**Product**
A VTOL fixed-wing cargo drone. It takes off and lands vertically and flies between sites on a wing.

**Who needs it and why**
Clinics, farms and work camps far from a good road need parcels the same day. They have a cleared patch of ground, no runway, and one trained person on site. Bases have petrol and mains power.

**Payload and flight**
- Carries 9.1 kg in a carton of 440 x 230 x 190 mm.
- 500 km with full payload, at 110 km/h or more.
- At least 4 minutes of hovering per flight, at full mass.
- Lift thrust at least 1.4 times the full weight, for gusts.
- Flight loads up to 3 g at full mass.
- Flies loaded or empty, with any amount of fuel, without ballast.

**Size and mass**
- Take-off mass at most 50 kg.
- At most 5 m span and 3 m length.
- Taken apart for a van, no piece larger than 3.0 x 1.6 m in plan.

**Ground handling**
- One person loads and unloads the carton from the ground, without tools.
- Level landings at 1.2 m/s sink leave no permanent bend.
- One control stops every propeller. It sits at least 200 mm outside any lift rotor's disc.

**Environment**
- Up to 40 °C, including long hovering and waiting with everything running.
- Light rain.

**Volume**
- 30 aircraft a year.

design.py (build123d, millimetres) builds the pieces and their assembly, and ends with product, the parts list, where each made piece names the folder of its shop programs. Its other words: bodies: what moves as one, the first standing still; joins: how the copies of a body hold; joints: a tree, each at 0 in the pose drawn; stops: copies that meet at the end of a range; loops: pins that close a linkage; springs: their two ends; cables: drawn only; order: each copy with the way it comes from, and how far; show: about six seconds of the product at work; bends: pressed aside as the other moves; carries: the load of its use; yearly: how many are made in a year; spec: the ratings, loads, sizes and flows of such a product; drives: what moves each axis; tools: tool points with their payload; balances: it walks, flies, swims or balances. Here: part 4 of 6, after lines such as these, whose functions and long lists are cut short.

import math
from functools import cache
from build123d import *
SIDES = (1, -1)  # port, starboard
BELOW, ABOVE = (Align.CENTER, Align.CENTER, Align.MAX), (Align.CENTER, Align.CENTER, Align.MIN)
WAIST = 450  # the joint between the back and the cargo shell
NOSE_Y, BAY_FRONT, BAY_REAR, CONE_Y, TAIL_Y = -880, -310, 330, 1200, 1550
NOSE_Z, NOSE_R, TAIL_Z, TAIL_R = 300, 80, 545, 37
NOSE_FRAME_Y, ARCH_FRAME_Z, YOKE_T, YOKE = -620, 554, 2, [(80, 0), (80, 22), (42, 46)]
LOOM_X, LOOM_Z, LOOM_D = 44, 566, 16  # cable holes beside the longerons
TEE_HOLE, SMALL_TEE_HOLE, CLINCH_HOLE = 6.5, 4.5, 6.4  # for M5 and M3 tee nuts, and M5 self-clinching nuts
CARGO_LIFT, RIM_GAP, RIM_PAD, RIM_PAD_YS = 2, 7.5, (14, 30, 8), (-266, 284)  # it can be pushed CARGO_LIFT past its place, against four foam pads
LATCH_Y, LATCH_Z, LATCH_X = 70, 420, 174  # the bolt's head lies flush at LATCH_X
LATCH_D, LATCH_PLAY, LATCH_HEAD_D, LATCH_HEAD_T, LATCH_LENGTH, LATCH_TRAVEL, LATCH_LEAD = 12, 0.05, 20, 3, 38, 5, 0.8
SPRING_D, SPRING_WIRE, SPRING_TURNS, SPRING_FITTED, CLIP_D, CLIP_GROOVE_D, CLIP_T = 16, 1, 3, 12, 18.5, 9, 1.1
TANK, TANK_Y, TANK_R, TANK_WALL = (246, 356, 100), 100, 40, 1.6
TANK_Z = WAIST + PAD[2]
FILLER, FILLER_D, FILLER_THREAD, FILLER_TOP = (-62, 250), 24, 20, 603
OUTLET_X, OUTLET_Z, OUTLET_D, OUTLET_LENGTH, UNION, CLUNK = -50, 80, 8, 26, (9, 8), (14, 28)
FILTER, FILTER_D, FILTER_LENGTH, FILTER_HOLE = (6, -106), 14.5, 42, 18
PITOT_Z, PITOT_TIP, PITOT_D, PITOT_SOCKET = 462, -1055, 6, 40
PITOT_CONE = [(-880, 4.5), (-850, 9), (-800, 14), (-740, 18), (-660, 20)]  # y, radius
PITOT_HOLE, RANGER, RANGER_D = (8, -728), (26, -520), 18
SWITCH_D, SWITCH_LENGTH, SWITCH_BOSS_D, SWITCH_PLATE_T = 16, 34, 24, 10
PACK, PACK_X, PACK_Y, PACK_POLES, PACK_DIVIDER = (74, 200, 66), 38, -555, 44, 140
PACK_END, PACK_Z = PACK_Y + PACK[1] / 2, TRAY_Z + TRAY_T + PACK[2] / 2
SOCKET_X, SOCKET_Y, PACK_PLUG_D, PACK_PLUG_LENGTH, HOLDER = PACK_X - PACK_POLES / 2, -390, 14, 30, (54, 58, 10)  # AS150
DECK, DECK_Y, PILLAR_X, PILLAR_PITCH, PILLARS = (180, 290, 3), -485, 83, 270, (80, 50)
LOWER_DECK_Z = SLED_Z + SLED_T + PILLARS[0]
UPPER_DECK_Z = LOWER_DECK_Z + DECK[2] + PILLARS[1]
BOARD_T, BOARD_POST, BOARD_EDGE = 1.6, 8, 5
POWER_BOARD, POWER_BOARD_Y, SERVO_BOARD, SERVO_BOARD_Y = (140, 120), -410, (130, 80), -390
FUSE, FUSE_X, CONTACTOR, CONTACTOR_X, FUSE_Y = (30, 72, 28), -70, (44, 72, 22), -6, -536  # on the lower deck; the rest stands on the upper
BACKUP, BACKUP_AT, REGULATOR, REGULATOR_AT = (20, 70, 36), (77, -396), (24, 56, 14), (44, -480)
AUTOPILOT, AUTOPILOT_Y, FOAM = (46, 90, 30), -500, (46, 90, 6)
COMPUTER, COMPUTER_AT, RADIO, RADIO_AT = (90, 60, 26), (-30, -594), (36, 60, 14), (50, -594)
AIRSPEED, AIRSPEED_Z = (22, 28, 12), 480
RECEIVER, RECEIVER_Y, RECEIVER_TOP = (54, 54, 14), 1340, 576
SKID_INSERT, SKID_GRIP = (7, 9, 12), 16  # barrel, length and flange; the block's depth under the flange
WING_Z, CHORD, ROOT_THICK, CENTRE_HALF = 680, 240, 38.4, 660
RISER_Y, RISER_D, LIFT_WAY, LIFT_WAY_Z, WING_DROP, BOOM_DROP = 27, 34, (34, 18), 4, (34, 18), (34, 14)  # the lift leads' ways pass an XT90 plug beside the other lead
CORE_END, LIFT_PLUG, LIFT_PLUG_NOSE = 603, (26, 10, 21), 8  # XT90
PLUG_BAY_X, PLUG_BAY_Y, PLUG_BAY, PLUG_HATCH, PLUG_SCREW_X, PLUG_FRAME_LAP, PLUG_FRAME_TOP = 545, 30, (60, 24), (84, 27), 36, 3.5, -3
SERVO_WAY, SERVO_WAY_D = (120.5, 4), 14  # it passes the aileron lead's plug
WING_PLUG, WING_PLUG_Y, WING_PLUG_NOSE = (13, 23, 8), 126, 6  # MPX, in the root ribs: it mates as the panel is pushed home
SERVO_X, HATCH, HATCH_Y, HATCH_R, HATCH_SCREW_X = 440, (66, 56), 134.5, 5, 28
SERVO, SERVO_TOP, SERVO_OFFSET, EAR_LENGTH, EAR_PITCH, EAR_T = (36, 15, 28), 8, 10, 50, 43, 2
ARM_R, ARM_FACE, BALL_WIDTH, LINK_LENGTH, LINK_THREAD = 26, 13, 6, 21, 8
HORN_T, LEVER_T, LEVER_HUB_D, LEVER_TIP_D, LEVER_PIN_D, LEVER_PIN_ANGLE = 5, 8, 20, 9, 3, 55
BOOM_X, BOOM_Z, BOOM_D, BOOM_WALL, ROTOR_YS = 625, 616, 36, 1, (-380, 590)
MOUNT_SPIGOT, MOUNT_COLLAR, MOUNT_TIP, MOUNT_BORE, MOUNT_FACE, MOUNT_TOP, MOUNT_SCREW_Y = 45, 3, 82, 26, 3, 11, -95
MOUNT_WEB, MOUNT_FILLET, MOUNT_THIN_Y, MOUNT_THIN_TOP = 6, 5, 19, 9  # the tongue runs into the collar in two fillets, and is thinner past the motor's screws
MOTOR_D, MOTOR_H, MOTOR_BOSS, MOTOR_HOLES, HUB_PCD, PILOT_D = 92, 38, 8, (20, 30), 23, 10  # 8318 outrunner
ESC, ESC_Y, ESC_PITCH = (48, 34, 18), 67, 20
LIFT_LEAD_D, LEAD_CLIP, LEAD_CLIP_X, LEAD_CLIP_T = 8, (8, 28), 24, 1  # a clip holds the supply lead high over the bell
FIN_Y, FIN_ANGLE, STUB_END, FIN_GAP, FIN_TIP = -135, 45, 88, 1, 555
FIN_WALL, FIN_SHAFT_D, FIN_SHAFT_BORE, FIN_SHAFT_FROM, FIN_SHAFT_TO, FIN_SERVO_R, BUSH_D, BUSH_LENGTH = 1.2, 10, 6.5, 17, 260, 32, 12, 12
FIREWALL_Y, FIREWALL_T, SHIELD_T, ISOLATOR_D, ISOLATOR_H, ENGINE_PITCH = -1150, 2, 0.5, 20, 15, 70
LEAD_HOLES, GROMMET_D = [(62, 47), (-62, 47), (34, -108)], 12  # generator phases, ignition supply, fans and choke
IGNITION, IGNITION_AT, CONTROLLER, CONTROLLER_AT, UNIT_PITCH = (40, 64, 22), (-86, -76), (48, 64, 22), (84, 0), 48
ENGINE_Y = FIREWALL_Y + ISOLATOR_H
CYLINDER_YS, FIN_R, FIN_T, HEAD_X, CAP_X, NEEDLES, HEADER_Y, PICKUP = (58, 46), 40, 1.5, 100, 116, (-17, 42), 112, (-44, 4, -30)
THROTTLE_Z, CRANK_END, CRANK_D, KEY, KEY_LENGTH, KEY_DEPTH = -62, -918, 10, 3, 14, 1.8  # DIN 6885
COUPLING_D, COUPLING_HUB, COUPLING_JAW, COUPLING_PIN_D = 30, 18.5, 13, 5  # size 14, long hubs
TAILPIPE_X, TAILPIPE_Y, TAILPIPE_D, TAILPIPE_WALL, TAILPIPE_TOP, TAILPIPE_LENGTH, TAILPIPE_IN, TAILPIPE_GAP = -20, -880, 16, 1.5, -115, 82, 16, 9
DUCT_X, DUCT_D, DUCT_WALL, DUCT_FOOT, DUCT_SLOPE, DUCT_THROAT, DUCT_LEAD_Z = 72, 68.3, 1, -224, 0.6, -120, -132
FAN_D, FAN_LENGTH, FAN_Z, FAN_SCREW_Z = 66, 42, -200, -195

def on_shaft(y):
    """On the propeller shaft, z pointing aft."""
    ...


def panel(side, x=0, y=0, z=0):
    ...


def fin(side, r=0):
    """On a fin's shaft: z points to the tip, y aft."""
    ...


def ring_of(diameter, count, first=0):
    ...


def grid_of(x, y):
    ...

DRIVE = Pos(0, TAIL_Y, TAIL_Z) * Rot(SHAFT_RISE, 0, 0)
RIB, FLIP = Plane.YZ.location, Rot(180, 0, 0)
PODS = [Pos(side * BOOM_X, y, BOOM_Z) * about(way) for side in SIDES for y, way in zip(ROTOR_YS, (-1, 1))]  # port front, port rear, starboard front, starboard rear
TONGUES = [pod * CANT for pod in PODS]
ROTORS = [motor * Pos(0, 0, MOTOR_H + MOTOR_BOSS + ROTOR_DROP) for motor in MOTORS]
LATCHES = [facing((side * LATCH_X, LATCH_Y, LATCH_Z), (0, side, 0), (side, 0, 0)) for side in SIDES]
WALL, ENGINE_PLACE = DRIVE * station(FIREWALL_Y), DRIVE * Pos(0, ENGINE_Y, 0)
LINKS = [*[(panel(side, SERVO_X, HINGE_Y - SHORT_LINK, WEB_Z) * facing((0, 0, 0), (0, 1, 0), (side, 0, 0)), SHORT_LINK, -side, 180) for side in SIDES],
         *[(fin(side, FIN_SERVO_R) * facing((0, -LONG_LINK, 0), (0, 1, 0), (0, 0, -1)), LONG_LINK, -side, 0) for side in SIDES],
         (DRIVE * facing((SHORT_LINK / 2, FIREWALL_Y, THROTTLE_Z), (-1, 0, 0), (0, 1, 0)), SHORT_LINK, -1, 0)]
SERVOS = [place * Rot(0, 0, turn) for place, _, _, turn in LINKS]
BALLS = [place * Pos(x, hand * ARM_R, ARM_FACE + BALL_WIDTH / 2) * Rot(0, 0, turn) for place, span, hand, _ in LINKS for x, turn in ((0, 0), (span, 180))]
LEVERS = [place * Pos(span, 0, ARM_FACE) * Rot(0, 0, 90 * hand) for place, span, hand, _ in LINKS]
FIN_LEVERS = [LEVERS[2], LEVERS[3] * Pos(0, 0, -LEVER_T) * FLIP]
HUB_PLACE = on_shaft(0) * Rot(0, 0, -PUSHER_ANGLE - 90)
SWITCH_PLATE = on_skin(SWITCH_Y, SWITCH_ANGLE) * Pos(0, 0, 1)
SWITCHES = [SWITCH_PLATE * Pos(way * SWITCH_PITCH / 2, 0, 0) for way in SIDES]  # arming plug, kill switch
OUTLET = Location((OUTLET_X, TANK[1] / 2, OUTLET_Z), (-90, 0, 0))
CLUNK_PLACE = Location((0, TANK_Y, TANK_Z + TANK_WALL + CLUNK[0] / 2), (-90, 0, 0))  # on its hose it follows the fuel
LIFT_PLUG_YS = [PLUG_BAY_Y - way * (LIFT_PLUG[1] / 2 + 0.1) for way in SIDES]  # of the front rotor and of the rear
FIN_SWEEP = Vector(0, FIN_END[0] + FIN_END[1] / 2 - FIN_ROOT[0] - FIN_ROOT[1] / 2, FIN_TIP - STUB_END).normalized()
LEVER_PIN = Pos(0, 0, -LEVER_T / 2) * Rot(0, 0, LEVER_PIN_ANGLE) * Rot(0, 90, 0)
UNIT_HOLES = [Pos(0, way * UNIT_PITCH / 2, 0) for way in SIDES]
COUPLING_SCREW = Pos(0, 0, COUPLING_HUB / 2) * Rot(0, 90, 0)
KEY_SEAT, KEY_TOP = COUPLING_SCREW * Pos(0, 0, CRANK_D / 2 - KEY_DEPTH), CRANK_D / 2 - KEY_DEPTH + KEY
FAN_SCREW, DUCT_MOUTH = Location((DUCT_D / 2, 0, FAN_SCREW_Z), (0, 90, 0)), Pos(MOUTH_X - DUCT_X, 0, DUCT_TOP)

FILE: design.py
def make_cooling_fan():
    with BuildPart() as fan:
        Cylinder(FAN_D / 2, FAN_LENGTH, align=ABOVE)
        Hole(FAN_D / 2 - 1)
        with Locations((0, 0, 2)):
            Cylinder(13, FAN_LENGTH + 4, align=ABOVE)
        with PolarLocations(21.5, 9):
            with Locations(Location((0, 0, 18), (50, 0, 0))):
                Box(19, 1, 14)  # blades
        with PolarLocations(0, 4):
            Box(FAN_D - 1, 1.2, 3, align=ABOVE)  # finger guard
        for r in (18, 25):
            with BuildSketch():
                Circle(r + 0.6)
                Circle(r - 0.6, mode=Mode.SUBTRACT)
            extrude(amount=1.5)
        with Locations((FAN_D / 2 - 4.2, 0, 0)):
            Box(7.5, 7, 9, align=ABOVE)
        with Locations(Pos(0, 0, -FAN_Z) * FAN_SCREW):
            Hole(1.5, 9)  # M3
    return fan.part


# ================================================================ standard parts
def make_screw(d, length, head="cap"):
    wide, high = {"cap": (1.5 * d + 1, d), "button": (1.9 * d, 0.55 * d), "pan": (5.5, 2.4)}[head]
    with BuildPart() as screw:
        Cylinder(wide / 2, high, align=ABOVE)
        chamfer(screw.edges().group_by(Axis.Z)[-1], high * (0.1 if head == "cap" else 0.5))
        Cylinder(d / 2, length, align=BELOW)
        with BuildSketch(Plane.XY.offset(high)):
            RegularPolygon(d * (0.4 if head == "cap" else 0.3), 6, major_radius=False)
        extrude(amount=-high / 2, mode=Mode.SUBTRACT)
    return screw.part


def make_rod(d, length):
    with BuildPart() as rod:
        Cylinder(d / 2, length, align=BELOW)
    return rod.part


def make_dowel(d, length):
    with BuildPart() as dowel:
        Cylinder(d / 2, length, align=ABOVE)
        chamfer(dowel.edges().filter_by(GeomType.CIRCLE), d / 10)
    return dowel.part


def make_spring_pin(hole, length):  # without its slit
    with BuildPart() as pin:
        Cylinder(hole / 2 + 0.02, length)
        Hole(0.3 * hole)
    return pin.part


def make_hexagon(d, flats, height, stud=0):
    """A nut or a standoff."""
    with BuildPart() as hexagon:
        with BuildSketch():
            RegularPolygon(flats / 2, 6, major_radius=False)
        extrude(amount=height)
        with Locations((0, 0, height)):
            Hole(d / 2, 12 if stud else None)
        if stud:
            Cylinder(d / 2, stud, align=BELOW)
    return hexagon.part


def make_thumb_screw():  # without its knurl
    with BuildPart() as screw:
        Cylinder(10, 4, align=ABOVE)
        chamfer(screw.edges().filter_by(GeomType.CIRCLE), 0.4)
        Cylinder(2.5, 16, align=BELOW)  # M5
    return screw.part


def make_insert(d, length):
    with BuildPart() as insert:
        Cylinder((d + 1) / 2, length, align=BELOW)
        Hole(d / 2)
    return insert.part


def make_flanged_insert():
    barrel, length, flange = SKID_INSERT
    with BuildPart() as insert:
        Cylinder(flange / 2, 1.5, align=ABOVE)
        Cylinder(barrel / 2, length, align=BELOW)
        Hole(2.5)  # M5
    return insert.part


def make_tee_nut(d, hole):  # without its prongs
    with BuildPart() as nut:
        Cylinder(1.7 * d, 1.2, align=ABOVE)
        Cylinder(hole / 2 + 0.02, 5.8, align=BELOW)
        Hole(d / 2)
    return nut.part


def make_clinch_nut():
    with BuildPart() as nut:
        Cylinder(4.35, 2, align=ABOVE)
        Cylinder(CLINCH_HOLE / 2, 0.9, align=BELOW)
        Hole(2.5)
    return nut.part


def make_e_clip():
    with BuildPart() as clip:
        Cylinder(CLIP_D / 2, CLIP_T, align=ABOVE)
        Hole(CLIP_GROOVE_D / 2)
        Box(CLIP_D, CLIP_GROOVE_D - 1.4, 4, align=(Align.MIN, Align.CENTER, Align.CENTER), mode=Mode.SUBTRACT)
    return clip.part


def make_grommet(hole):
    with BuildPart() as grommet:
        with Locations((0, 0, FIREWALL_T + 1)):
            Cylinder(hole / 2 + 2, 2)
        fillet(grommet.edges().filter_by(GeomType.CIRCLE), 0.8)
        Cylinder(hole / 2, FIREWALL_T, align=ABOVE)
        Cone(hole / 2 - 0.5, hole / 2 + 1, 2, align=BELOW)  # the lip that is pushed through
        Hole(hole / 2 - 2)
    return grommet.part


def make_o_ring(r, cord):
    with BuildPart() as ring:
        Torus(r, cord / 2)
    return ring.part


# ================================================================ the product
def named(name, *numbers):
    return [f"{name}-{number}" for number in numbers]


def every(name, count):
    return named(name, *range(1, count + 1))


def nth(name, k, each=1):
    """The copies that belong to the k-th side, pod or linkage."""
    return named(name, *range(k * each + 1, (k + 1) * each + 1))


def spot(place, *point):
    return [round(v, 2) for v in (place * Pos(*point)).position]


def toward(place, *way):
    return [round(v, 6) for v in (place * Pos(*way)).position - place.position]


def made(material, finish, *names, **words):
    return {name: {"folder": name.lower().replace(" ", "_"), "material": material, "finish": finish, **words} for name in names}


def standard(size, *names):
    return {name: {"bought": size} for name in names}


def unit(what, finish, grams, *threads, **words):
    return {"bought": what, "finish": finish, "grams": grams, **({"threads": [t for group in threads for t in group]} if threads else {}), **words}


def tapped(d, places, depth, male=False):
    """Threads that run from each place along its z."""
    pitch = {3: 0.5, 4: 0.7, 5: 0.8, 6: 1, 16: 1, 20: 1.5}[d]
    return [{"male": male, "d": d, "pitch": pitch, "from": spot(place, 0, 0, 0), "to": spot(place, 0, 0, depth)} for place in places]


WHITE, RED, SKID_GREY, BLACK, BARE, LIGHT, HARD = "white paint", "#a8182a paint", "#5c5f63 paint", "black plastic", "white plastic", "aluminium 6061-T6", "aluminium 7075-T6"
MOTOR = "brushless outrunner motor 8318 100 KV, 48 V, 58 A continuous, 3.3 kW peak"
ENGINE = ("petrol motor, two-stroke flat twin 60 cm3 4.4 kW, with centrifugal clutch, cooling shrouds, guarded silencer, crank pickup, 48 V 400 W starter-generator, "
          "and pump carburettor with electric choke and spring-closed throttle")
FUEL_TANK = "moulded HDPE petrol tank 8 L, with level sender, clunk pickup and shut-off coupling for 3 x 5 hose"
WING_SERVO, LINK, HINGE = "digital wing servo 7.4 V 2 N m, steel gears", "ball link M3", "pin hinge 5 mm"
LIFT_CONNECTOR, WING_CONNECTOR, PACK_CONNECTOR = "cable connector XT90 (2+2), 90 A, with two signal pins", "cable connector MPX, six pins", "cable connector AS150, 150 A, one pole"
HANDS = ("port", "starboard")
BAY_CORNERS = [f"{hand.title()} {end} corner" for end in ("front", "rear") for hand in HANDS]
PIECES = {
    **made("ABS", WHITE, "Port nose shell", "Starboard nose shell", "Port tail shell", "Starboard tail shell", "Back shell", "Cargo shell", "Upper centre skin", "Lower centre skin"),
    **made("ABS", RED, "Port upper skin", "Port lower skin", "Starboard upper skin", "Starboard lower skin"),
    **made("plywood", "plywood", "Nose frame", "Front bay frame", "Rear bay frame", "Front wing frame", "Rear wing frame", "Engine frame", "Shaft frame", "Sill", "Cargo rim", "Front cargo end",
           "Rear cargo end", "Front cargo frame", "Rear cargo frame", "Floor bearer", "Cargo floor", "Lower deck", "Upper deck", "Centre rib", "Root rib", "First rib", "Fourth rib", "Fifth rib"),
    **made("spruce", "spruce", "Centre web", "Panel web"),
    **made("spruce", WHITE, "Centre edge"),
    **made("spruce", RED, "Inner edge", "Tip edge", "Aileron"),
    **made("PA12", WHITE, "Pitot fairing", "Wing pylon", "Boom pylon", "Upper pod", "Lower pod", "Tail cone", "Tail cover", "Spinner", "Plug hatch", *BAY_CORNERS),
    **made("PA12", RED, "Port winglet", "Starboard winglet", "Fin", "Fin tip", "Port servo hatch", "Starboard servo hatch", "Aileron horn"),
    **made("PA12", "black paint", "Sensor dome"),
    **made("PA12", BARE, "Latch block", "Nose ring", "Switch plate", "Front skid saddle", "Rear skid saddle", "Front skid block", "Rear skid block", "Joiner socket",
           "Port servo frame", "Starboard servo frame", "Cooling duct", "Plug frame", "Socket holder"),
    **made(LIGHT, "aluminium", "Sled rail", "Hard rib", "Wing post", "Boom saddle", "Motor mount", "Lens ring", "Fin lever", "Firewall", "Bearing housing", "Mid housing", "Shaft collar", "Tailpipe",
           "Spinner backplate", "Rotor spacer"),
    **made(LIGHT, SKID_GREY, "Skid runner", "Skid foot"),
    **made(HARD, SKID_GREY, "Skid arch"),
    **made(HARD, WHITE, "Boom tube"),
    **made(HARD, "aluminium", "Boom doubler", "Longeron", "Wing yoke", "Centre spar", "Joiner spar", "Joiner nut", "Tip spar", "Second rib", "Third rib", "Fin shaft", "Drive shaft", "Pusher hub",
           "Tank strap"),
    **made("aluminium 5052-H32", "aluminium", "Sled", "Battery tray", "Fire shield"),
    **made("stainless steel 303", "stainless steel", "Latch bolt"),
    **made("stainless steel 304", "stainless steel", "Latch lug"),
    **made("foam", "black foam", "Tank pad", "Autopilot pad", "Rim pad"),
    **made("FR4", "green plastic", "Power board", "Servo board"),
    **standard("ISO4762 M3x10", "Link screw", "Tail housing screw"), **standard("ISO4762 M3x12", "Dome screw", "Mid housing screw"),
    **standard("ISO4762 M4x14", "Motor screw"), **standard("ISO4762 M4x40", "Rotor screw"),
    **standard("ISO4762 M5x8", "Isolator screw"), **standard("ISO4762 M5x30", "Front skid bolt"), **standard("ISO4762 M5x35", "Pusher screw"), **standard("ISO4762 M5x55", "Rear skid bolt"),
    **standard("ISO7380 M6x40", "Post bolt"), **standard("ISO4762 M6x30", "Wing bolt"),
    **standard("ISO7380 M3x6", "Post screw", "Board screw", "Unit screw", "Clip screw", "Fan screw", "Spinner screw"), **standard("ISO7380 M3x10", "Controller screw", "Throttle servo screw"),
    **standard("ISO7380 M4x10", "Pillar screw", "Mount screw"), **standard("ISO7380 M5x10", "Sill screw"), **standard("ISO7380 M5x12", "Lug screw", "Firewall screw"),
    **standard("ISO7380 M5x14", "Sled screw"), **standard("ISO7380 M5x16", "Joiner bolt"), **standard("ISO7380 M5x40", "Arch bolt"), **standard("ISO7040 M5", "Arch nut"),
    **standard("ISO7380 M6x60", "Saddle bolt"),
    **standard("TAPPING 2.9x9.5", "Camera screw", "Hatch screw", "Servo screw", "Pod screw", "Cover screw", "Plug hatch screw"), **standard("ISO4026 M4x6", "Coupling screw"),
    **standard("INSERT M3x4", "Horn insert"), **standard("INSERT M3x6", "Nose insert", "Tail insert"), **standard("ISO10511 M3", "Throttle servo nut"),
    **standard("ISO2338 6x28", "Locating pin"), **standard("ISO2338 8x30", "Wing dowel"), **standard("ROD M3x50", "Short pushrod"), **standard("ROD M3x120", "Long pushrod"),
    "Lug nut": {"bought": "CLINCH M5", "material": "hardened stainless steel 420", "finish": "stainless steel"},  # harder than the lug that it bites into
    **standard("ISO7089 M5", "Lug washer", "Skid washer"), **standard("ISO7089 M6", "Saddle washer"), **standard("ISO4032 M3", "Pushrod nut"),
    **standard("DIN6799 9", "Latch clip"), **standard("ORING 140x2", "Dome seal"), **standard("BEARING 6002", "Bearing outer ring", "Bearing inner ring"),
    **{name: unit("tee nut M5 x 6", "zinc steel", 3, tapped(5, [Pos(0, 0, 1.2)], -7)) for name in ("Sill nut", "Sled nut", "Firewall nut")},
    **{f"{hand.title()} {part} core": unit("polyurethane pour foam 32 kg/m3", "yellow foam", grams, material="foam") for hand in HANDS for part, grams in (("centre", 76), ("panel", 126))},
    **{f"{part} nose tape": unit("glass tape 160 g/m2, in epoxy", "clear", 11, material="fabric") for part in ("Centre", "Port", "Starboard")},
    "Housing nut": unit("tee nut M3 x 6", "zinc steel", 1, tapped(3, [Pos(0, 0, 1.2)], -7)),
    "Skid insert": unit("flanged bond-in insert M5 x 9, flange 12", "brass", 2.5, tapped(5, [Pos(0, 0, 1.5)], -SKID_INSERT[1] - 1.5)),
    "Lower pillar": unit("aluminium hexagon standoff M4 x 80", "aluminium", 7, tapped(4, [Pos()], PILLARS[0])),
    "Upper pillar": unit("aluminium hexagon standoff M4 x 50, male and female", "aluminium", 5, tapped(4, [Pos(0, 0, PILLARS[1])], -12), tapped(4, [Pos()], -10, True)),
    "Board post": unit("aluminium hexagon standoff M3 x 8", "aluminium", 0.5, tapped(3, [Pos()], BOARD_POST)),
    "Switch nut": unit("panel nut M16 x 1", "zinc steel", 3, tapped(16, [Pos()], 3)),
    "Arming plug": unit("sealed safety socket and key plug, 30 V 5 A", "red plastic", 20, tapped(16, [Pos()], -20, True)),
    "Kill switch": unit("sealed two-pole toggle switch, off - on - run, 30 V 5 A", BLACK, 20, tapped(16, [Pos()], -20, True)),
    "Bearing circlip": unit("internal circlip DIN 472 32 x 1.2", "blackened steel", 2, material="spring steel", flexible=True),
    "Latch spring": unit("stainless compression spring 1 x 16 x 22, 3 turns, 0.9 N/mm", "stainless steel", 1, material="stainless steel 304"),
    "Saddle sleeve": unit("aluminium round spacer M6 x 40, plain, outside 10", "aluminium", 5),
    "Firewall grommet": unit("push-in FKM grommet, 8 mm bore, groove 12 x 2", "black rubber", 1, material="rubber"),
    "Filter grommet": unit("push-in FKM grommet, 14 mm bore, groove 18 x 2", "black rubber", 2, material="rubber"),
    "Loom seal": unit("split silicone fire seal for a 16 mm hole, 6 long, 7 mm bore", "grey rubber", 1, material="silicone"),
    "Duct seal": unit("self-adhesive silicone sponge frame 55 x 60 x 8, 5 wide, to 200 C", "grey foam", 2.5, material="foam"),
    "Plug port cap": unit("silicone blanking grommet for a 40 mm hole", "white rubber", 4, material="silicone"),
    "Needle port cap": unit("silicone blanking grommet for a 20 mm hole", "white rubber", 1.5, material="silicone"),
    "Yoke edge trim": unit("rubber edging for a 17 mm hole", "black rubber", 0.2, material="rubber"),  # its lips are not drawn
    "Rib sleeve": unit("silicone cable sleeve 14 x 14", "grey rubber", 0.4, material="silicone"),
    "Boom edge trim": unit("rubber edging for a 14 x 34 slot", "black rubber", 0.5, material="rubber"),
    "Lift socket": unit(LIFT_CONNECTOR, "yellow plastic", 8, material="PA6"), "Lift plug": unit(LIFT_CONNECTOR, "yellow plastic", 8, material="PA6"),
    "Wing socket": unit(WING_CONNECTOR, "green plastic", 2, material="PA6"), "Wing plug": unit(WING_CONNECTOR, "green plastic", 2, material="PA6"),
    "Battery socket": unit(PACK_CONNECTOR, "red plastic", 10, material="PA6"), "Battery plug": unit(PACK_CONNECTOR, "red plastic", 10, material="PA6"),
    "Tray screw": unit("low knurled thumb screw DIN 653 M5 x 16, with nylon locking patch", "zinc steel", 12, tapped(5, [Pos()], -16, True)),
    "Lead clip": unit("nylon P-clip for 8 mm cable", BLACK, 0.5, material="PA6"),
    "Dome washer": unit("nylon sealing washer 3.1 x 6 x 0.5", BARE, 0.02, material="PA6"),
    "Main fuse": unit("bolt-down fuse 58 V 200 A, slow, in a covered holder", BLACK, 60),
    "Contactor": unit("solid-state contactor 75 V 200 A, 400 A for 30 s, with precharge and current sensor", "aluminium", 110),
    "Coupling key": unit("parallel key 3 x 3 x 14 with round ends, DIN 6885", "steel", 1),
    "Coupling pin": unit("spring pin ISO 8752 5 x 30", "blackened steel", 2.9, material="spring steel"),
    "Hub pin": unit("spring pin ISO 8752 4 x 28", "blackened steel", 1.8, material="spring steel"),
    "Foot pin": unit("spring pin ISO 8752 4 x 20", "blackened steel", 1.3, material="spring steel"),
    "Lever pin": unit("spring pin ISO 8752 3 x 20", "blackened steel", 0.7, material="spring steel"),
    "Fin bush": unit("wrapped PTFE-lined steel bush 10 x 12 x 12", "steel", 3),
    "Runner plug": unit("ribbed domed tube plug 20 x 1.2", BLACK, 3, material="LDPE"),  # its ribs are drawn as one land
    "Cargo box": unit("carton 440 x 230 x 190", "#8a1c1c paint", 350, material="card", prop=True),
    "Cargo strap": unit("hook-and-loop strap 20 x 1400", "black fabric", 25, material="fabric"),
    "Battery strap": unit("hook-and-loop strap 20 x 400", "black fabric", 7, material="fabric"),
    "Fuel tank": unit(FUEL_TANK, BARE, 440, tapped(FILLER_THREAD, [Pos(FILLER[0], FILLER[1] - TANK_Y, FILLER_TOP - TANK_Z)], -14), material="HDPE"),
    "Tank outlet": unit(FUEL_TANK, "aluminium", 8), "Fuel clunk": unit(FUEL_TANK, "brass", 18), "Fuel level sensor": unit(FUEL_TANK, BLACK, 15),
    "Filler cap": unit("screw cap M20 x 1.5 with FKM seal and roll-over vent", "aluminium", 14, tapped(FILLER_THREAD, [Pos()], -12, True)),
    "Fuel filter": unit("in-line petrol filter with clamp unions for 3 x 5 hose", "aluminium", 9),
    "Camera window": unit("coated glass window 62 x 2", "clear", 15, material="glass"),
    "Camera": unit("board camera with lens, 5 V 2 W", BLACK, 90),
    "Pitot probe": unit("pitot-static probe 6 x 215", WHITE, 14),
    "Airspeed sensor": unit("differential pressure sensor 5 V, CAN", BLACK, 12),
    "Rangefinder": unit("laser rangefinder 5 V 0.7 W, CAN", BLACK, 20),
    "Satellite receiver": unit("satellite receiver with compass 5 V 0.5 W, CAN", BLACK, 48),
    "Autopilot": unit("autopilot 5 V 3 W", "dark grey plastic", 95),
    "Mission computer": unit("mission computer 7.4 V 8 W", "aluminium", 140),
    "Telemetry radio": unit("telemetry radio 900 MHz with aerial, 5 V 4 W", "aluminium", 45),
    "Lift battery": unit("lithium polymer pack 6S 22.2 V 16 Ah 25 C, with protection board and thermistor", "blue plastic", 1950),
    "Backup battery": unit("lithium polymer pack 2S 7.4 V 2.2 Ah, with protection board and thermistor", "blue plastic", 105),
    "Regulator": unit("step-down regulator 60 V to 8 V 12 A, fused", "aluminium", 35),
    "Servo": unit(WING_SERVO, "black anodised aluminium", 36),
    "Servo arm": unit(WING_SERVO, "aluminium", 4, tapped(3, [Pos(ARM_R, 0, 0)], -3)),
    "Ball link": unit(LINK, BLACK, 1, tapped(3, [Location((LINK_LENGTH, 0, 0), (0, 90, 0))], -LINK_THREAD - 2)),
    "Link ball": unit(LINK, "brass", 1.5),
    "Hinge fork": unit(HINGE, BARE, 0.4), "Hinge tongue": unit(HINGE, BARE, 0.4),
    "Motor stator": unit(MOTOR, "copper", 400, tapped(4, grid_of(*MOTOR_HOLES), 7.5)),
    "Motor bell": unit(MOTOR, "black anodised aluminium", 240, tapped(4, [Pos(0, 0, MOTOR_H + MOTOR_BOSS) * hole for hole in ring_of(HUB_PCD, 4, 45)], -10)),
    "Speed controller": unit("brushless speed controller 52 V 80 A, with rotor parking", "black anodised aluminium", 90, tapped(3, [Pos(0, way * ESC_PITCH / 2, 0) for way in SIDES], -6)),
    "Clockwise rotor": unit("carbon propeller 34 x 10.5 inch, clockwise", BLACK, 130),
    "Anticlockwise rotor": unit("carbon propeller 34 x 10.5 inch, anticlockwise", BLACK, 130),
    "Pusher": unit("three-blade carbon pusher propeller 24 x 13 inch, narrow blades", BLACK, 150),
    "Engine": unit(ENGINE, "aluminium", 1545, tapped(5, [Rot(-90, 0, 0) * hole for hole in grid_of(ENGINE_PITCH, ENGINE_PITCH)], 8)),
    "Crankshaft": unit(ENGINE, "steel", 650), "Clutch drum": unit(ENGINE, "steel", 130),
    "Cylinder shroud": unit(ENGINE, "aluminium", 33), "Heat guard": unit(ENGINE, "aluminium", 40),
    "Silencer": unit(ENGINE, "aluminium", 250, tapped(16, [Pos(TAILPIPE_X, TAILPIPE_Y - ENGINE_Y, TAILPIPE_TOP)], TAILPIPE_IN)),
    "Throttle lever": unit(ENGINE, "brass", 9, tapped(3, [Pos(ARM_R, 0, 0)], -3)),
    "Cooling fan": unit("ducted fan 64 mm 48 V 120 W, 170 m3/h at 1 kPa, with driver and guard", BLACK, 105, tapped(3, [Pos(0, 0, -FAN_Z) * FAN_SCREW * Pos(0, 0, (FAN_D - DUCT_D) / 2)], -7)),
    "Engine isolator": unit("rubber buffer 20 x 15 M5, male and female", "black rubber", 14, tapped(5, [Pos()], 7), tapped(5, [Pos(0, 0, ISOLATOR_H)], 6, True)),
    "Ignition unit": unit("twin capacitor-discharge ignition 7.4 V 1 A", "aluminium", 150, tapped(3, UNIT_HOLES, 6)),
    "Generator controller": unit("starter-generator controller 50 V 400 W, 60 A starting, with fused fan and choke outputs", "aluminium", 120, tapped(3, UNIT_HOLES, 6)),
    "Engine coupling hub": unit("jaw coupling size 14, hub with 10 mm bore and keyway", "aluminium", 37, tapped(4, [COUPLING_SCREW * Pos(0, 0, KEY_TOP + 0.2)], COUPLING_D / 2 - KEY_TOP - 0.2)),
    "Shaft coupling hub": unit("jaw coupling size 14, hub with 15 mm bore and 5 mm cross hole", "aluminium", 31),
    "Coupling spider": unit("jaw coupling size 14, Hytrel spider 64 Shore D, 16 N m, 32 peak, to 120 C", "green plastic", 6, material="TPE"),
}

# ---------------------------------------------------------------- what moves
ROTOR_NAMES = [f"{hand} {end} rotor" for hand in HANDS for end in ("front", "rear")]
PROPELLERS = ["Clockwise rotor-1", "Anticlockwise rotor-1", "Anticlockwise rotor-2", "Clockwise rotor-2"]
SURFACES = ["port aileron", "starboard aileron", "port fin", "starboard fin", "throttle"]
THROWS = [20, 20, 25, 25, 40]
PUSHRODS = ["Short pushrod-1", "Short pushrod-2", "Long pushrod-1", "Long pushrod-2", "Short pushrod-3"]
DRIVEN = [*[[*nth("Aileron", k), *nth("Aileron horn", k), *nth("Horn insert", k), *nth("Hinge tongue", k, 3)] for k in (0, 1)],
          *[[*nth("Fin", k), *nth("Fin tip", k), *nth("Fin shaft", k), *nth("Fin lever", k), *nth("Lever pin", k)] for k in (0, 1)], ["Throttle lever-1"]]
CARGO_FRAMES = ["Front cargo frame-1", "Rear cargo frame-1"]
BODIES = {
    "frame": ["Rear bay frame-1"],
    **{name: [*nth("Motor bell", k), *nth("Rotor spacer", k), PROPELLERS[k], *nth("Rotor screw", k, 4)] for k, name in enumerate(ROTOR_NAMES)},
    "pusher": ["Crankshaft-1", "Clutch drum-1", "Engine coupling hub-1", "Coupling spider-1", "Shaft coupling hub-1", "Coupling screw-1", "Coupling key-1", "Coupling pin-1", "Drive shaft-1",
               *every("Bearing inner ring", 2), "Shaft collar-1", "Pusher hub-1", "Hub pin-1", "Pusher-1", *every("Pusher screw", 4), "Spinner backplate-1", "Spinner-1",
               *every("Spinner screw", 6)],
    **{f"{name} servo": [*nth("Servo arm", k), *nth("Link ball", 2 * k), *nth("Link screw", 2 * k)] for k, name in enumerate(SURFACES)},
    **{f"{name} rod": [PUSHRODS[k], *nth("Ball link", k, 2), *nth("Pushrod nut", k, 2)] for k, name in enumerate(SURFACES)},
    **{name: [*DRIVEN[k], *nth("Link ball", 2 * k + 1), *nth("Link screw", 2 * k + 1)] for k, name in enumerate(SURFACES)},
    "cargo": ["Cargo shell-1", "Cargo rim-1", "Front cargo end-1", "Rear cargo end-1", *CARGO_FRAMES, *every("Floor bearer", 2), "Cargo floor-1", *every("Rim pad", 4), *every("Locating pin", 2),
              *every("Latch block", 2), *every("Latch spring", 2), "Cargo box-1", "Cargo strap-1"],
    **{f"{hand} latch": [*nth("Latch bolt", k), *nth("Latch clip", k)] for k, hand in enumerate(HANDS)},
}


def hinge(name, on, place, **words):
    return {"name": name, "type": "hinge", "on": on, "moves": name, "at": spot(place, 0, 0, 0), "axis": toward(place, 0, 0, 1), **words}


LIFTED, UNLATCHED = {"cargo": -CARGO_LIFT}, {f"{hand} latch": LATCH_TRAVEL for hand in HANDS}
CARGO_DROP = 190
JOINTS = [
    *[hinge(name, "frame", place * FLIP) for name, place in zip(ROTOR_NAMES, ROTORS)],
    hinge("pusher", "frame", on_shaft(0)),
    *[joint for k, (name, throw) in enumerate(zip(SURFACES, THROWS)) for joint in (
        hinge(f"{name} servo", "frame", LINKS[k][0] * Pos(0, 0, SERVO_TOP), range=[-throw, throw]), hinge(f"{name} rod", f"{name} servo", BALLS[2 * k]), hinge(name, "frame", LEVERS[k]))],
    {"name": "cargo", "type": "slide", "on": "frame", "moves": "cargo", "at": [0, LATCH_Y, WAIST], "axis": [0, 0, -1], "range": [-CARGO_LIFT, CARGO_DROP], "after": UNLATCHED, "comes_out": True,
     "holds_by": ["Latch bolt-1", "Latch lug-1"]},  # both latches hold it shut; lifted and unlatched, it is lowered by hand
    *[{"name": f"{hand} latch", "type": "slide", "on": "cargo", "moves": f"{hand} latch", "at": spot(latch, 0, 0, 0), "axis": toward(latch, 0, 0, -1), "range": [0, LATCH_TRAVEL],
       "after": LIFTED} for hand, latch in zip(HANDS, LATCHES)],
]
DRIVES = [
    *[{"joint": name, "by": [*nth("Motor stator", k), *nth("Motor bell", k)], "rated": 5.2, "peak": 7, "speed": 22200} for k, name in enumerate(ROTOR_NAMES)],
    {"joint": "pusher", "by": ["Engine-1", "Crankshaft-1"], "rated": 5, "peak": 6, "speed": 42000},
    *[{"joint": f"{name} servo", "by": [*nth("Servo", k), *nth("Servo arm", k)], "rated": 0.8, "peak": 2, "speed": 400} for k, name in enumerate(SURFACES)],
]


# ---------------------------------------------------------------- joins
def joined(how, first, *others):
    """Joins one copy to each of the others."""
    return [[first, other, how] for other in others]


def pairs(how, firsts, seconds):
    return [[first, second, how] for first, second in zip(firsts, seconds)]


PANEL_RIBS = ["First rib", "Second rib", "Third rib", "Fourth rib", "Fifth rib"]


def panel_joins(k):
    hand, (joiner,), (spar,), (web,), (root,) = HANDS[k].title(), nth("Joiner spar", k), nth("Tip spar", k), nth("Panel web", k), nth("Root rib", k + 2)
    ribs = [f"{name}-{k + 1}" for name in PANEL_RIBS]
    return [*joined("glue", joiner, root, *ribs[:3], *nth("Joiner nut", k)), *joined("glue", spar, *ribs[1:]), *joined("glue", root, *nth("Wing dowel", k), *nth("Wing plug", k)),
            *joined("glue", web, root, ribs[0], *ribs[3:], *nth("Inner edge", k), *nth("Tip edge", k), *nth("Hinge fork", k, 3)),
            *[join for face in ("upper", "lower") for join in joined("glue", f"{hand} {face} skin-1", web, root, *ribs, f"{hand} winglet-1", f"{hand} nose tape-1", f"{hand} panel core-1")],
            *joined("glue", f"{hand} panel core-1", joiner, spar),
            *joined("glue", f"{hand} lower skin-1", f"{hand} servo frame-1"),
            *joined("glue", *nth("Aileron", k), *nth("Aileron horn", k), *nth("Hinge tongue", k, 3)), *joined("press", *nth("Aileron horn", k), *nth("Horn insert", k))]


WING_FRAMES, CENTRE_CORES = ["Front wing frame-1", "Rear wing frame-1"], ["Port centre core-1", "Starboard centre core-1"]
TRAY_POLES, LEAD_POLES = ["Battery plug-1", "Battery socket-2"], ["Battery socket-1", "Battery plug-2"]  # minus and plus are of opposite gender, so the leads can't be crossed
JOINS = [  # screws in metal that have no locking nut get thread locker, which is not listed
    *pairs("glue", ["Port nose shell-1", "Port tail shell-1", "Upper centre skin-1", "Port upper skin-1", "Starboard upper skin-1"],  # seams; the glass tape behind the hull's is not drawn
           ["Starboard nose shell-1", "Starboard tail shell-1", "Lower centre skin-1", "Port lower skin-1", "Starboard lower skin-1"]),
    *[join for longeron in every("Longeron", 2) for join in joined("glue", longeron, "Front bay frame-1", *WING_FRAMES, *every("Wing yoke", 2), "Rear bay frame-1", "Engine frame-1", "Shaft frame-1", "Tail cone-1")],
    *[join for sill in every("Sill", 2) for join in joined("glue", sill, "Front bay frame-1", *WING_FRAMES, "Rear bay frame-1", "Back shell-1")],
    *[join for rail in every("Sled rail", 2) for join in joined("glue", rail, "Front bay frame-1", "Nose frame-1")],
    *[join for hand in ("Port", "Starboard") for join in (*joined("glue", f"{hand} nose shell-1", "Front bay frame-1", "Nose frame-1", "Nose ring-1", "Front skid block-1", "Pitot fairing-1"),
                                                          *joined("glue", f"{hand} tail shell-1", "Rear bay frame-1", "Engine frame-1", "Shaft frame-1", "Tail cone-1", "Rear skid block-1"))],
    *joined("glue", "Back shell-1", *WING_FRAMES, "Wing pylon-1", "Port nose shell-1", "Starboard nose shell-1", "Port tail shell-1", "Starboard tail shell-1"),
    *joined("glue", "Engine frame-1", "Rear skid block-1", "Fire shield-1"), *joined("press", "Engine frame-1", *every("Loom seal", 2)), *pairs("glue", WING_FRAMES, every("Wing yoke", 2)),
    *[join for k in (0, 1) for join in joined("glue", *nth("Wing yoke", k), *nth("Yoke edge trim", k, 2))], *pairs("glue", every("Hard rib", 4), every("Rib sleeve", 4)),
    *pairs("glue", ["Front skid block-1", "Rear skid block-1", "Rangefinder-1", "Switch plate-1", "Pitot probe-1", "Lens ring-1", "Camera window-1", *every("Cooling duct", 2)],
           ["Front bay frame-1", "Rear bay frame-1", "Port nose shell-1", "Starboard nose shell-1", "Pitot fairing-1", "Sensor dome-1", "Lens ring-1", "Port tail shell-1", "Starboard tail shell-1"]),
    *[join for k in (0, 1) for join in (*joined("press", *nth("Sill", k), *nth("Sill nut", k, 2)), *joined("press", *nth("Latch lug", k), *nth("Lug nut", k, 2)))],
    *joined("press", "Front bay frame-1", *every("Sled nut", 3)), *joined("press", "Engine frame-1", *every("Firewall nut", 4)), *joined("press", "Shaft frame-1", *every("Housing nut", 3)),
    *joined("glue", "Front skid block-1", *nth("Skid insert", 0, 2)), *joined("glue", "Rear skid block-1", *nth("Skid insert", 1, 2)),
    # The knurled inserts, here and in the aileron horns, are melted in
    *joined("press", "Nose ring-1", *every("Nose insert", 3)), *joined("press", "Tail cone-1", *every("Tail insert", 3)),
    *joined("glue", "Tail cone-1", *every("Fin bush", 4)),  # bonded in line on a mandrel
    *pairs("glue", every("Cooling duct", 2), every("Duct seal", 2)),
    *joined("glue", "Cargo shell-1", "Cargo rim-1", "Front cargo end-1", "Rear cargo end-1", *CARGO_FRAMES, "Cargo floor-1", *every("Latch block", 2)),
    *joined("glue", "Cargo rim-1", "Front cargo end-1", "Rear cargo end-1", *CARGO_FRAMES, *every("Latch block", 2), *every("Locating pin", 2), *every("Rim pad", 4)),
    *[join for part in ("Cargo floor-1", *every("Floor bearer", 2)) for join in joined("glue", part, "Front cargo end-1", "Rear cargo end-1", *CARGO_FRAMES)],
    *joined("glue", "Cargo floor-1", *every("Floor bearer", 2)), *[join for k in (0, 1) for join in joined("glue", *nth("Latch block", k), *CARGO_FRAMES, *nth("Locating pin", k))],
    *[join for k, name in enumerate(BAY_CORNERS) for join in joined("glue", f"{name}-1", *nth("Sill", k % 2), ("Front bay frame-1", "Rear bay frame-1")[k // 2])],
    *pairs("glue", [*every("Tank strap", 2), *WING_FRAMES], every("Tank pad", 4)),
    *joined("tie", "Battery tray-1", *every("Battery strap", 2)), *joined("glue", "Socket holder-1", "Battery tray-1", *TRAY_POLES),
    *joined("tie", "Cargo floor-1", "Cargo strap-1"),
    # These units sit on mounting tape and peel off
    *pairs("glue", ["Tail cover-1", "Nose frame-1", "Autopilot pad-1"], ["Satellite receiver-1", "Airspeed sensor-1", "Autopilot-1"]), *joined("glue", "Lower deck-1", "Main fuse-1", "Contactor-1"),
    *joined("glue", "Upper deck-1", "Autopilot pad-1", "Mission computer-1", "Telemetry radio-1", *every("Backup battery", 2), *every("Regulator", 2)),

    *[join for k in (0, 1) for join in (*joined("weld", *nth("Skid runner", k), *named("Skid foot", k + 1, k + 3)), *joined("press", *nth("Skid runner", k), *nth("Runner plug", k, 2)),
                                        *joined("glue", *nth("Skid arch", k), *nth("Skid foot", k, 2)), *joined("press", *nth("Skid arch", k), *nth("Foot pin", k, 2)))],
    *joined("glue", "Centre spar-1", *every("Hard rib", 4), *every("Centre rib", 2), *every("Root rib", 2), *every("Joiner socket", 2), *CENTRE_CORES),
    *joined("glue", "Centre web-1", *every("Centre rib", 2), *every("Root rib", 2), "Centre edge-1"),
    *[join for face in ("Upper", "Lower") for join in joined("glue", f"{face} centre skin-1", "Centre web-1", *every("Centre rib", 2), *every("Root rib", 2), "Centre nose tape-1", *CENTRE_CORES)],
    *joined("glue", "Lower centre skin-1", *every("Plug frame", 2)), *pairs("glue", every("Root rib", 2), every("Wing socket", 2)), *panel_joins(0), *panel_joins(1),
    *[join for k in (0, 1) for join in joined("glue", *nth("Boom tube", k), *nth("Boom doubler", k), *nth("Boom pylon", k), *nth("Boom edge trim", k), *nth("Boom saddle", k, 2), *nth("Motor mount", k, 2))],
    *pairs("glue", every("Fin", 2), every("Fin tip", 2)), *pairs("glue", every("Fin", 2), every("Fin shaft", 2)),
    *[join for k in (0, 1) for join in joined("press", *nth("Lever pin", k), *nth("Fin lever", k), *nth("Fin shaft", k))],
    *joined("press", "Filter grommet-1", "Fuel filter-1", "Firewall-1"), *joined("press", "Shaft coupling hub-1", "Coupling pin-1"),
    *joined("press", "Coupling spider-1", "Engine coupling hub-1", "Shaft coupling hub-1"), *joined("press", "Drive shaft-1", "Pusher hub-1"), *joined("press", "Shaft collar-1", "Hub pin-1"),
    *joined("press", "Bearing housing-1", "Bearing outer ring-2"), *joined("glue", "Drive shaft-1", *every("Bearing inner ring", 2), "Shaft coupling hub-1"),  # retaining compound
]

# ---------------------------------------------------------------- harness
def lead(d, finish, *corners):
    """A cable through these corners, each rounded to a radius of 3.6 diameters."""
    corners = [Vector(corner) for corner in corners]
    ways = [(b - a).normalized() for a, b in zip(corners, corners[1:])]
    points = [(corners[0], ways[0])]
    for corner, before, after in zip(corners[1:], ways, ways[1:]):
        reach = 3.6 * d * math.tan(math.radians(before.get_angle(after) / 2))
        points += [(corner - before * reach, before), (corner + after * reach, after)]
    points.append((corners[-1], ways[-1]))
    return {"d": d, "finish": finish, "through": [["frame", [round(v, 2) for v in point], [round(v, 3) for v in way]] for point, way in points]}


def mirrored(side, *corners):
    return [(side * x, y, z) for x, y, z in corners]


RED_LEAD, BLACK_LEAD, SIGNAL, HOSE = "red rubber", "black rubber", "grey rubber", "yellow FKM rubber"
POWER_TOP, SERVO_TOP_Z = (z + DECK[2] + BOARD_POST + BOARD_T for z in (LOWER_DECK_Z, UPPER_DECK_Z))
LOW_Z, HIGH_Z = LOWER_DECK_Z + DECK[2], UPPER_DECK_Z + DECK[2]
# Plugs, from the middle of the power board
LIFT_PLUG_XS, TERMINAL_XS, TERMINAL_YS, THROTTLE_PLUG = (22, 46), (14, 28), (-40, -26), (0, -28)
TAP_PLUG, GENERATOR_PLUG, REGULATOR_TAPS = (-46, -48), (-62, -6), [(-46, -14), (-46, -28)]
# and of the servo board, whose aft row takes every lead of the airframe, at the mouth of the cargo bay
AFT_ROW, FRONT_ROW, HEADER_PITCH, FEED_X, CONTACTOR_PLUG_X, COMPUTER_PLUG_X, RADIO_PLUG_X, BACKUP_PLUG = 31, -32, 8, 38, 24, -24, 51, (56, -16)
HEADERS = ["ignition", "receiver", "starboard fin", "arming plug", "kill switch", "camera", "starboard aileron", "port aileron", "fuel", "airspeed", "rangefinder", "port fin", "throttle", "starter"]
HEADER_XS = {name: (k - (len(HEADERS) - 1) / 2) * HEADER_PITCH for k, name in enumerate(HEADERS)}
HEAVY_X, HEAVY_Y, HEAVY_Z, TAP_Z, OVER_Z = 73, -326, 372, 375, 419
CLIMB_Y, WINDOW_Y, NOSE_WAY_Z, BAY_WAY_Z = -320, -438, 447, 530


def on_power_board(x, y, z=POWER_TOP + 8):
    return x, POWER_BOARD_Y + y, z


def rising(x, y, z):
    """From a plug of the servo board straight up to z."""
    return [(x, SERVO_BOARD_Y + y, SERVO_TOP_Z + 7), (x, SERVO_BOARD_Y + y, z)]


def to_bay(name):
    return [*rising(HEADER_XS[name], AFT_ROW, BAY_WAY_Z), (HEADER_XS[name], -280, BAY_WAY_Z)]


def to_nose(name, y=-680):
    return [*rising(HEADER_XS[name], AFT_ROW, NOSE_WAY_Z), (HEADER_XS[name], y, NOSE_WAY_Z)]


def through_looms(side, x, z, last=BAY_REAR + 18):
    return mirrored(side, (LOOM_X + x, -110, LOOM_Z + z), (LOOM_X + x, last, LOOM_Z + z))


def on_wall(*corners):
    return [spot(WALL, *corner) for corner in corners]


def lift_leads(k):
    """From the power board up between the longerons and along the wing's nose to the plug bay; from there down the boom and past the motor in its clip; and the controller's three phases."""
    side, rear, pod, beside = SIDES[k // 2], k % 2, PODS[k], LIFT_LEAD_D / 2 + 0.1
    x, y, z, way_z, plug_y = LIFT_PLUG_XS[rear], RISER_Y + (2 * rear - 1) * beside, (573, 562)[rear], WING_Z + LIFT_WAY_Z, LIFT_PLUG_YS[rear]
    wing = mirrored(side, on_power_board(x, POWER_BOARD[1] / 2, POWER_TOP + 5), (x, CLIMB_Y, POWER_TOP + 5), (x, CLIMB_Y, 505), (x, -270, 505), (beside, -130, z), (beside, y, z),
                    (beside, y, way_z), (PLUG_BAY_X - 90, y, way_z), (PLUG_BAY_X - 45, plug_y, way_z), (PLUG_BAY_X - LIFT_PLUG[0], plug_y, way_z))
    boom = mirrored(side, (PLUG_BAY_X + LIFT_PLUG[0], plug_y, way_z), (BOOM_X + 2, y, way_z), (BOOM_X, y, BOOM_Z - 6), *[(BOOM_X + 11, 61, BOOM_Z - 4), (BOOM_X + 10.5, 170, BOOM_Z - 2)] * rear)
    tongue, clip_z, phase_z = TONGUES[k], MOUNT_THIN_TOP + LEAD_CLIP_T + LIFT_LEAD_D / 2, MOUNT_FACE - 2.5
    past_motor = [spot(tongue, *corner) for corner in ((0, -68, -5), (38, -43, -1), (LEAD_CLIP_X, -8, clip_z), (LEAD_CLIP_X, 42, clip_z), (22, ESC_Y + 3, MOUNT_FACE + 1))]
    return [lead(LIFT_LEAD_D, BLACK_LEAD, *wing), lead(LIFT_LEAD_D, BLACK_LEAD, *boom, spot(pod, 0, -150, 0), *past_motor),
            *[lead(4, BLACK_LEAD, spot(tongue, x, ESC_Y - ESC[1] / 2, phase_z), spot(tongue, x, 29.5, phase_z)) for x in (-5, 0, 5)]]


def pack_lead(side):
    """From a plug at the tray's mouth round the aft edge of the lower deck."""
    end = SOCKET_Y + PACK_PLUG_LENGTH
    return mirrored(side, (SOCKET_X, end, PACK_Z), (SOCKET_X, end + 28, PACK_Z), (HEAVY_X, HEAVY_Y, PACK_Z), (HEAVY_X, HEAVY_Y, HEAVY_Z))


def to_tail(side, x):
    return [*through_looms(side, x, 0, 1080), *mirrored(side, (36 + 2 * x, 1170, TAIL_Z - 28), (36 + 2 * x, 1222, TAIL_Z - 28))]

def servo_leads(k):
    """An aileron's lead, to the wing's socket and on from the panel's plug; and a fin's."""
    side, y, (way_y, way_z) = SIDES[k], RISER_Y + 11.2, SERVO_WAY
    pylon = mirrored(side, (2, -150, BAY_WAY_Z), (2, -95, 555), (2, y, 555), (2, y, 630), (2, way_y, 640), (2, way_y, WING_Z + way_z))
    socket, *wing = [spot(panel(side), side * x, way_y, way_z) for x in (-WING_PLUG[0], WING_PLUG[0], SERVO_X + SERVO_TOP - SERVO[2])]
    servo = [spot(SERVOS[k + 2], *corner) for corner in ((-38, side * 13, -4), (-22, side * 13, -6), (-10, side * SERVO[1] / 2, -8))]
    return [lead(3, SIGNAL, *to_bay(f"{HANDS[k]} aileron"), *pylon, socket), lead(3, SIGNAL, *wing), lead(3, SIGNAL, *to_bay(f"{HANDS[k]} fin"), *to_tail(side, -1.6), *servo)]


def controller_lead(k, *corners):
    """A fan's or the choke's lead, from under the generator controller through the lower grommet."""
    x, y = (v + 2 * turn(math.radians(120 * k)) for v, turn in zip(LEAD_HOLES[2], (math.cos, math.sin)))
    start, depth = CONTROLLER_AT[0] - 6 + 6 * k, 10 + 4 * k
    return lead(2, BLACK_LEAD, *on_wall((start, -CONTROLLER[1] / 2, depth), (start, y, depth), (x, y, depth), (x, y, -30), *corners))


def to_fan(k):
    side, depth = SIDES[k], -ISOLATOR_H - CYLINDER_YS[k]
    return mirrored(side, (24, DUCT_LEAD_Z, depth), (DUCT_X - 8, DUCT_LEAD_Z, depth), (DUCT_X - 8, FAN_Z + FAN_LENGTH + 6, depth))


FUSE_ENDS = [FUSE_Y + way * FUSE[1] / 2 for way in SIDES]
REGULATOR_END, UNIT_Z = REGULATOR_AT[1] + REGULATOR[1] / 2, HIGH_Z + REGULATOR[2] / 2
AUTOPILOT_ENDS, AUTOPILOT_Z = [AUTOPILOT_Y + way * AUTOPILOT[1] / 2 for way in SIDES], HIGH_Z + FOAM[2] + AUTOPILOT[2] / 2
COMPUTER_END, IGNITION_TOP, CONTROLLER_TOP = COMPUTER_AT[1] + COMPUTER[1] / 2, IGNITION_AT[1] + IGNITION[1] / 2, CONTROLLER[1] / 2
CAP_DEPTHS = [8 - ISOLATOR_H - y for y in CYLINDER_YS]
CABLES = [
    *[cable for k in range(4) for cable in lift_leads(k)], *servo_leads(0), *servo_leads(1),
    # On the sled
    lead(8, RED_LEAD, *[(side * (PACK_X + PACK_POLES / 2), y, z) for side, y, z in ((1, PACK_END, PACK_Z), (1, -426, 272), (-1, -426, 272), (-1, PACK_END, PACK_Z))]),
    *[lead(8, finish, *mirrored(side, (SOCKET_X, PACK_END, PACK_Z), (SOCKET_X, SOCKET_Y - PACK_PLUG_LENGTH, PACK_Z))) for side, finish in zip(SIDES, (BLACK_LEAD, RED_LEAD))],
    lead(8, BLACK_LEAD, *pack_lead(1), on_power_board(HEAVY_X, TERMINAL_YS[1], HEAVY_Z), on_power_board(TERMINAL_XS[1], TERMINAL_YS[1])),
    lead(8, RED_LEAD, *pack_lead(-1), (-HEAVY_X, -460, HEAVY_Z), (FUSE_X, FUSE_ENDS[0], LOW_Z + FUSE[2] / 2)),
    lead(8, RED_LEAD, *[(x, FUSE_ENDS[1] - reach, LOW_Z + 12) for x, reach in ((FUSE_X, 0), (FUSE_X, 30), (CONTACTOR_X, 30), (CONTACTOR_X, 0))]),
    lead(8, RED_LEAD, (-TERMINAL_XS[0], FUSE_ENDS[0], LOW_Z + 14), on_power_board(-TERMINAL_XS[0], TERMINAL_YS[0])),
    lead(4, RED_LEAD, (FUSE_X + FUSE[0] / 2, -560, LOW_Z + 16), (-40, -560, LOW_Z + 16), (-42, -490, HEAVY_Z), on_power_board(*TAP_PLUG, HEAVY_Z), on_power_board(*TAP_PLUG)),
    lead(3, RED_LEAD, on_power_board(*REGULATOR_TAPS[0]), on_power_board(*REGULATOR_TAPS[0], TAP_Z), (REGULATOR_AT[0], WINDOW_Y, TAP_Z), (REGULATOR_AT[0], WINDOW_Y, UNIT_Z), (REGULATOR_AT[0], REGULATOR_END, UNIT_Z)),
    lead(3, RED_LEAD, on_power_board(*REGULATOR_TAPS[1]), (-REGULATOR_AT[0], WINDOW_Y, UNIT_Z), (-REGULATOR_AT[0], REGULATOR_END, UNIT_Z)),
    *[lead(3, RED_LEAD, *mirrored(side, *rising(FEED_X, FRONT_ROW, OVER_Z), (FEED_X, REGULATOR_END - 12, OVER_Z), (FEED_X, REGULATOR_END - 12, HIGH_Z + REGULATOR[2]))) for side in SIDES],
    *[lead(3, RED_LEAD, *mirrored(side, *rising(*BACKUP_PLUG, OVER_Z), (BACKUP_AT[0] - BACKUP[0] / 2, SERVO_BOARD_Y + BACKUP_PLUG[1], OVER_Z))) for side in SIDES],
    lead(4, SIGNAL, *rising(0, FRONT_ROW, OVER_Z + 3), (-11, AUTOPILOT_ENDS[0], OVER_Z + 3)),
    lead(3, SIGNAL, on_power_board(*THROTTLE_PLUG), on_power_board(*THROTTLE_PLUG, AUTOPILOT_Z), (0, AUTOPILOT_ENDS[0], AUTOPILOT_Z)),
    lead(3, SIGNAL, *rising(CONTACTOR_PLUG_X, FRONT_ROW, OVER_Z), (CONTACTOR_PLUG_X, WINDOW_Y - 6, OVER_Z), (CONTACTOR_PLUG_X, WINDOW_Y - 6, HEAVY_Z - 1), (10, -510, HEAVY_Z - 1), (10, -510, LOW_Z + CONTACTOR[2])),
    lead(3, RED_LEAD, *rising(COMPUTER_PLUG_X, FRONT_ROW, OVER_Z + 1), (-29, -460, OVER_Z + 1), (COMPUTER_AT[0], COMPUTER_END, HIGH_Z + 14)),
    lead(2, RED_LEAD, *rising(RADIO_PLUG_X, FRONT_ROW, OVER_Z - 3), (56, -520, OVER_Z - 7), (56, COMPUTER_END, UNIT_Z)),
    lead(3, SIGNAL, (-8, COMPUTER_END, HIGH_Z + 14), (-8, AUTOPILOT_ENDS[1], HIGH_Z + 14)),
    lead(3, SIGNAL, (44, COMPUTER_END, UNIT_Z), (44, -535, HIGH_Z + 14), (AUTOPILOT[0] / 2, -535, HIGH_Z + 14)),
    # In the nose
    lead(3, SIGNAL, *to_nose("camera"), (0, -810, NOSE_Z), (0, NOSE_Y + 32, NOSE_Z)),
    *[lead(3, SIGNAL, *to_nose(name), *[spot(place, 0, 0, -SWITCH_LENGTH - reach) for reach in (16, 0)]) for name, place in zip(("arming plug", "kill switch"), SWITCHES)],
    lead(2, SIGNAL, *to_nose("airspeed", -580), *[(0, NOSE_FRAME_Y - 12, z) for z in (NOSE_WAY_Z, AIRSPEED_Z - AIRSPEED[1] / 2)]),
    lead(3, SIGNAL, *to_nose("rangefinder", -400), (106, -420, NOSE_WAY_Z), (106, -440, 238), (RANGER[0], -470, 222), (RANGER[0], RANGER[1] + 18, 208)),
    *[lead(4, "clear", (x, PITOT_CONE[0][0] + PITOT_SOCKET, PITOT_Z), (x, -800, PITOT_Z), (PITOT_HOLE[0] + x, -739, PITOT_Z + 9), (PITOT_HOLE[0] + x, -709, PITOT_Z - 17),
           (4 + x, NOSE_FRAME_Y - 18, AIRSPEED_Z - 6)) for x in (-2.1, 2.1)],  # total and static pressure
    # To the bay, the firewall and the tail
    lead(2, SIGNAL, *rising(HEADER_XS["fuel"], AFT_ROW, 478), (HEADER_XS["fuel"], -270, 478), (40, TANK_Y - TANK[1] / 2 - 8, 478)),
    lead(3, SIGNAL, *to_bay("receiver"), *to_tail(-1, 1.6), (-30, 1250, 556), (0, 1290, RECEIVER_TOP - 7), (0, RECEIVER_Y - RECEIVER[1] / 2, RECEIVER_TOP - 7)),
    lead(3, SIGNAL, *to_bay("throttle"), *through_looms(1, 1.6, 0, BAY_REAR + 40), *on_wall((46, 40, 26), (46, THROTTLE_Z + 25, 14), (46, THROTTLE_Z + SERVO[1] / 2, 14))),
    lead(3, SIGNAL, *to_bay("starter"), *through_looms(1, 1, -4.6), *on_wall((76, 62, 13), (76, CONTROLLER_TOP, 13))),
    lead(4, RED_LEAD, on_power_board(*GENERATOR_PLUG), on_power_board(*GENERATOR_PLUG, HEAVY_Z), *[(side * 62, -333, z) for side, z in ((-1, HEAVY_Z), (-1, NOSE_WAY_Z), (1, NOSE_WAY_Z), (1, BAY_WAY_Z))],
         (62, -280, BAY_WAY_Z), *through_looms(1, 5.4, -1.5), *on_wall((92, 66, 13), (92, CONTROLLER_TOP, 13))),
    lead(3, SIGNAL, *to_bay("ignition"), *through_looms(-1, 1, -4.6), *on_wall((*LEAD_HOLES[1], 26), (*LEAD_HOLES[1], -16), (-76, IGNITION_TOP, -16))),
    # On the engine
    lead(6, BLACK_LEAD, *on_wall((68, 0, FIREWALL_T + CONTROLLER[2]), (68, 0, 46), (*LEAD_HOLES[0], 46), (*LEAD_HOLES[0], -30), (58, 50, -104), (24, 20, -133))),
    lead(6, BLACK_LEAD, *on_wall((-88, IGNITION_TOP, -7.5), (-88, 0, -7.5), (110, 0, -7.5), (110, 0, CAP_DEPTHS[0]))),
    lead(6, BLACK_LEAD, *on_wall((-101, IGNITION_TOP, -11), (-110, 0, -12), (-110, 0, CAP_DEPTHS[1]))),
    lead(3, SIGNAL, *on_wall((IGNITION_AT[0] + IGNITION[0] / 2, IGNITION_TOP - 4, -18), (PICKUP[0] - 5, PICKUP[2] - 3, -ISOLATOR_H - PICKUP[1]))),
    controller_lead(0, *to_fan(0)), controller_lead(1, (30, -100, -48), (30, -62, -52), (18, -62, -52)), controller_lead(2, (16, DUCT_LEAD_Z, -56), *to_fan(1)),
    lead(5, HOSE, *[spot(Pos(0, TANK_Y, TANK_Z) * OUTLET, 0, 0, z) for z in (-TANK_WALL - 2 - UNION[1], -50)], *[spot(CLUNK_PLACE, 0, 0, z) for z in (40, UNION[1])]),
    lead(5, HOSE, *[spot(Pos(0, TANK_Y, TANK_Z) * OUTLET, 0, 0, z) for z in (OUTLET_LENGTH, 60)], *on_wall((*FILTER, 46), (*FILTER, FILTER_LENGTH / 2))),
    lead(5, HOSE, *on_wall((*FILTER, -FILTER_LENGTH / 2), (*FILTER, -ISOLATOR_H - NEEDLES[1]), (FILTER[0], THROTTLE_Z - 16, -ISOLATOR_H - NEEDLES[1]))),
]

# ---------------------------------------------------------------- order of assembly
UP, DOWN, FORE, AFT, PORT, STARBOARD = [0, 0, 1], [0, 0, -1], [0, -1, 0], [0, 1, 0], [1, 0, 0], [-1, 0, 0]
SHAFT_FORE, SHAFT_AFT, SHAFT_UP, SHAFT_DOWN = (toward(DRIVE, *way) for way in (FORE, AFT, UP, DOWN))
OUTWARD, INWARD, RADIAL, SWITCH_IN = (PORT, STARBOARD), (STARBOARD, PORT), toward(HUB_PLACE, 1, 0, 0), toward(SWITCH_PLATE, 0, 0, -1)


def put(names, way=None, travel=40, **words):
    names = [names] if isinstance(names, str) else names
    return {"put": names, **({"from": way, "travel": travel} if way else {}), **words}


def built(name, steps, way=None, travel=40, **words):
    """Built aside, then put in as one."""
    return [{"group": name, "steps": steps}, put(f"@{name}", way, travel, **words)]


def along(way, length):
    return [round(v * length, 4) for v in way]


def pushrod_steps(k):
    place, name = LINKS[k][0], SURFACES[k]
    ends = [put(names, toward(place, 2 * end - 1, 0, 0), 12) for end in (0, 1) for names in (nth("Pushrod nut", 2 * k + end), [*nth("Ball link", 2 * k + end), *nth("Link ball", 2 * k + end)])]
    return [*built(f"{name} rod", [put(PUSHRODS[k]), *ends], toward(place, 0, 0, 1), 8), put(nth("Link screw", k, 2), toward(place, 0, 0, 1), 12)]


def fin_steps(k):
    place, servo = fin(SIDES[k]), k + 2
    outward, inward = toward(place, 0, 0, 1), toward(place, 0, 0, -1)
    blade = [put(nth("Fin", k)), put(nth("Fin tip", k), toward(place, *FIN_SWEEP), 20), put(nth("Fin shaft", k), inward, FIN_SHAFT_TO - STUB_END)]
    return [put(nth("Fin bush", 2 * k), inward, 14), put(nth("Fin bush", 2 * k + 1), outward, 14), put([*nth("Servo", servo), *nth("Servo arm", servo)], inward, 110), put(nth("Servo screw", servo, 2), inward, 12),
            *built(f"{HANDS[k]} fin", blade, outward, 80), put(nth("Fin lever", k), inward, 12),
            put(nth("Lever pin", k), toward(FIN_LEVERS[k] * LEVER_PIN, 0, 0, 1), LEVER_HUB_D + 2), *pushrod_steps(servo)]


def pod_steps(k):
    outward, up, down = (FORE, AFT)[k % 2], toward(TONGUES[k], *UP), toward(TONGUES[k], *DOWN)
    drive = [put(nth("Motor mount", k)), put([*nth("Motor stator", k), *nth("Motor bell", k)], down), put(nth("Motor screw", k, 4), up, 15),
             put(nth("Speed controller", k), down), put(nth("Controller screw", k, 2), up, 15), put(nth("Lead clip", k), up, 15), put(nth("Clip screw", k), up, 10)]
    return [*built(f"lift drive {k + 1}", drive, outward, 50), put(nth("Upper pod", k), UP), put(nth("Mount screw", k), UP, 20), put(nth("Lower pod", k), DOWN, 60), put(nth("Pod screw", k, 3), DOWN)]
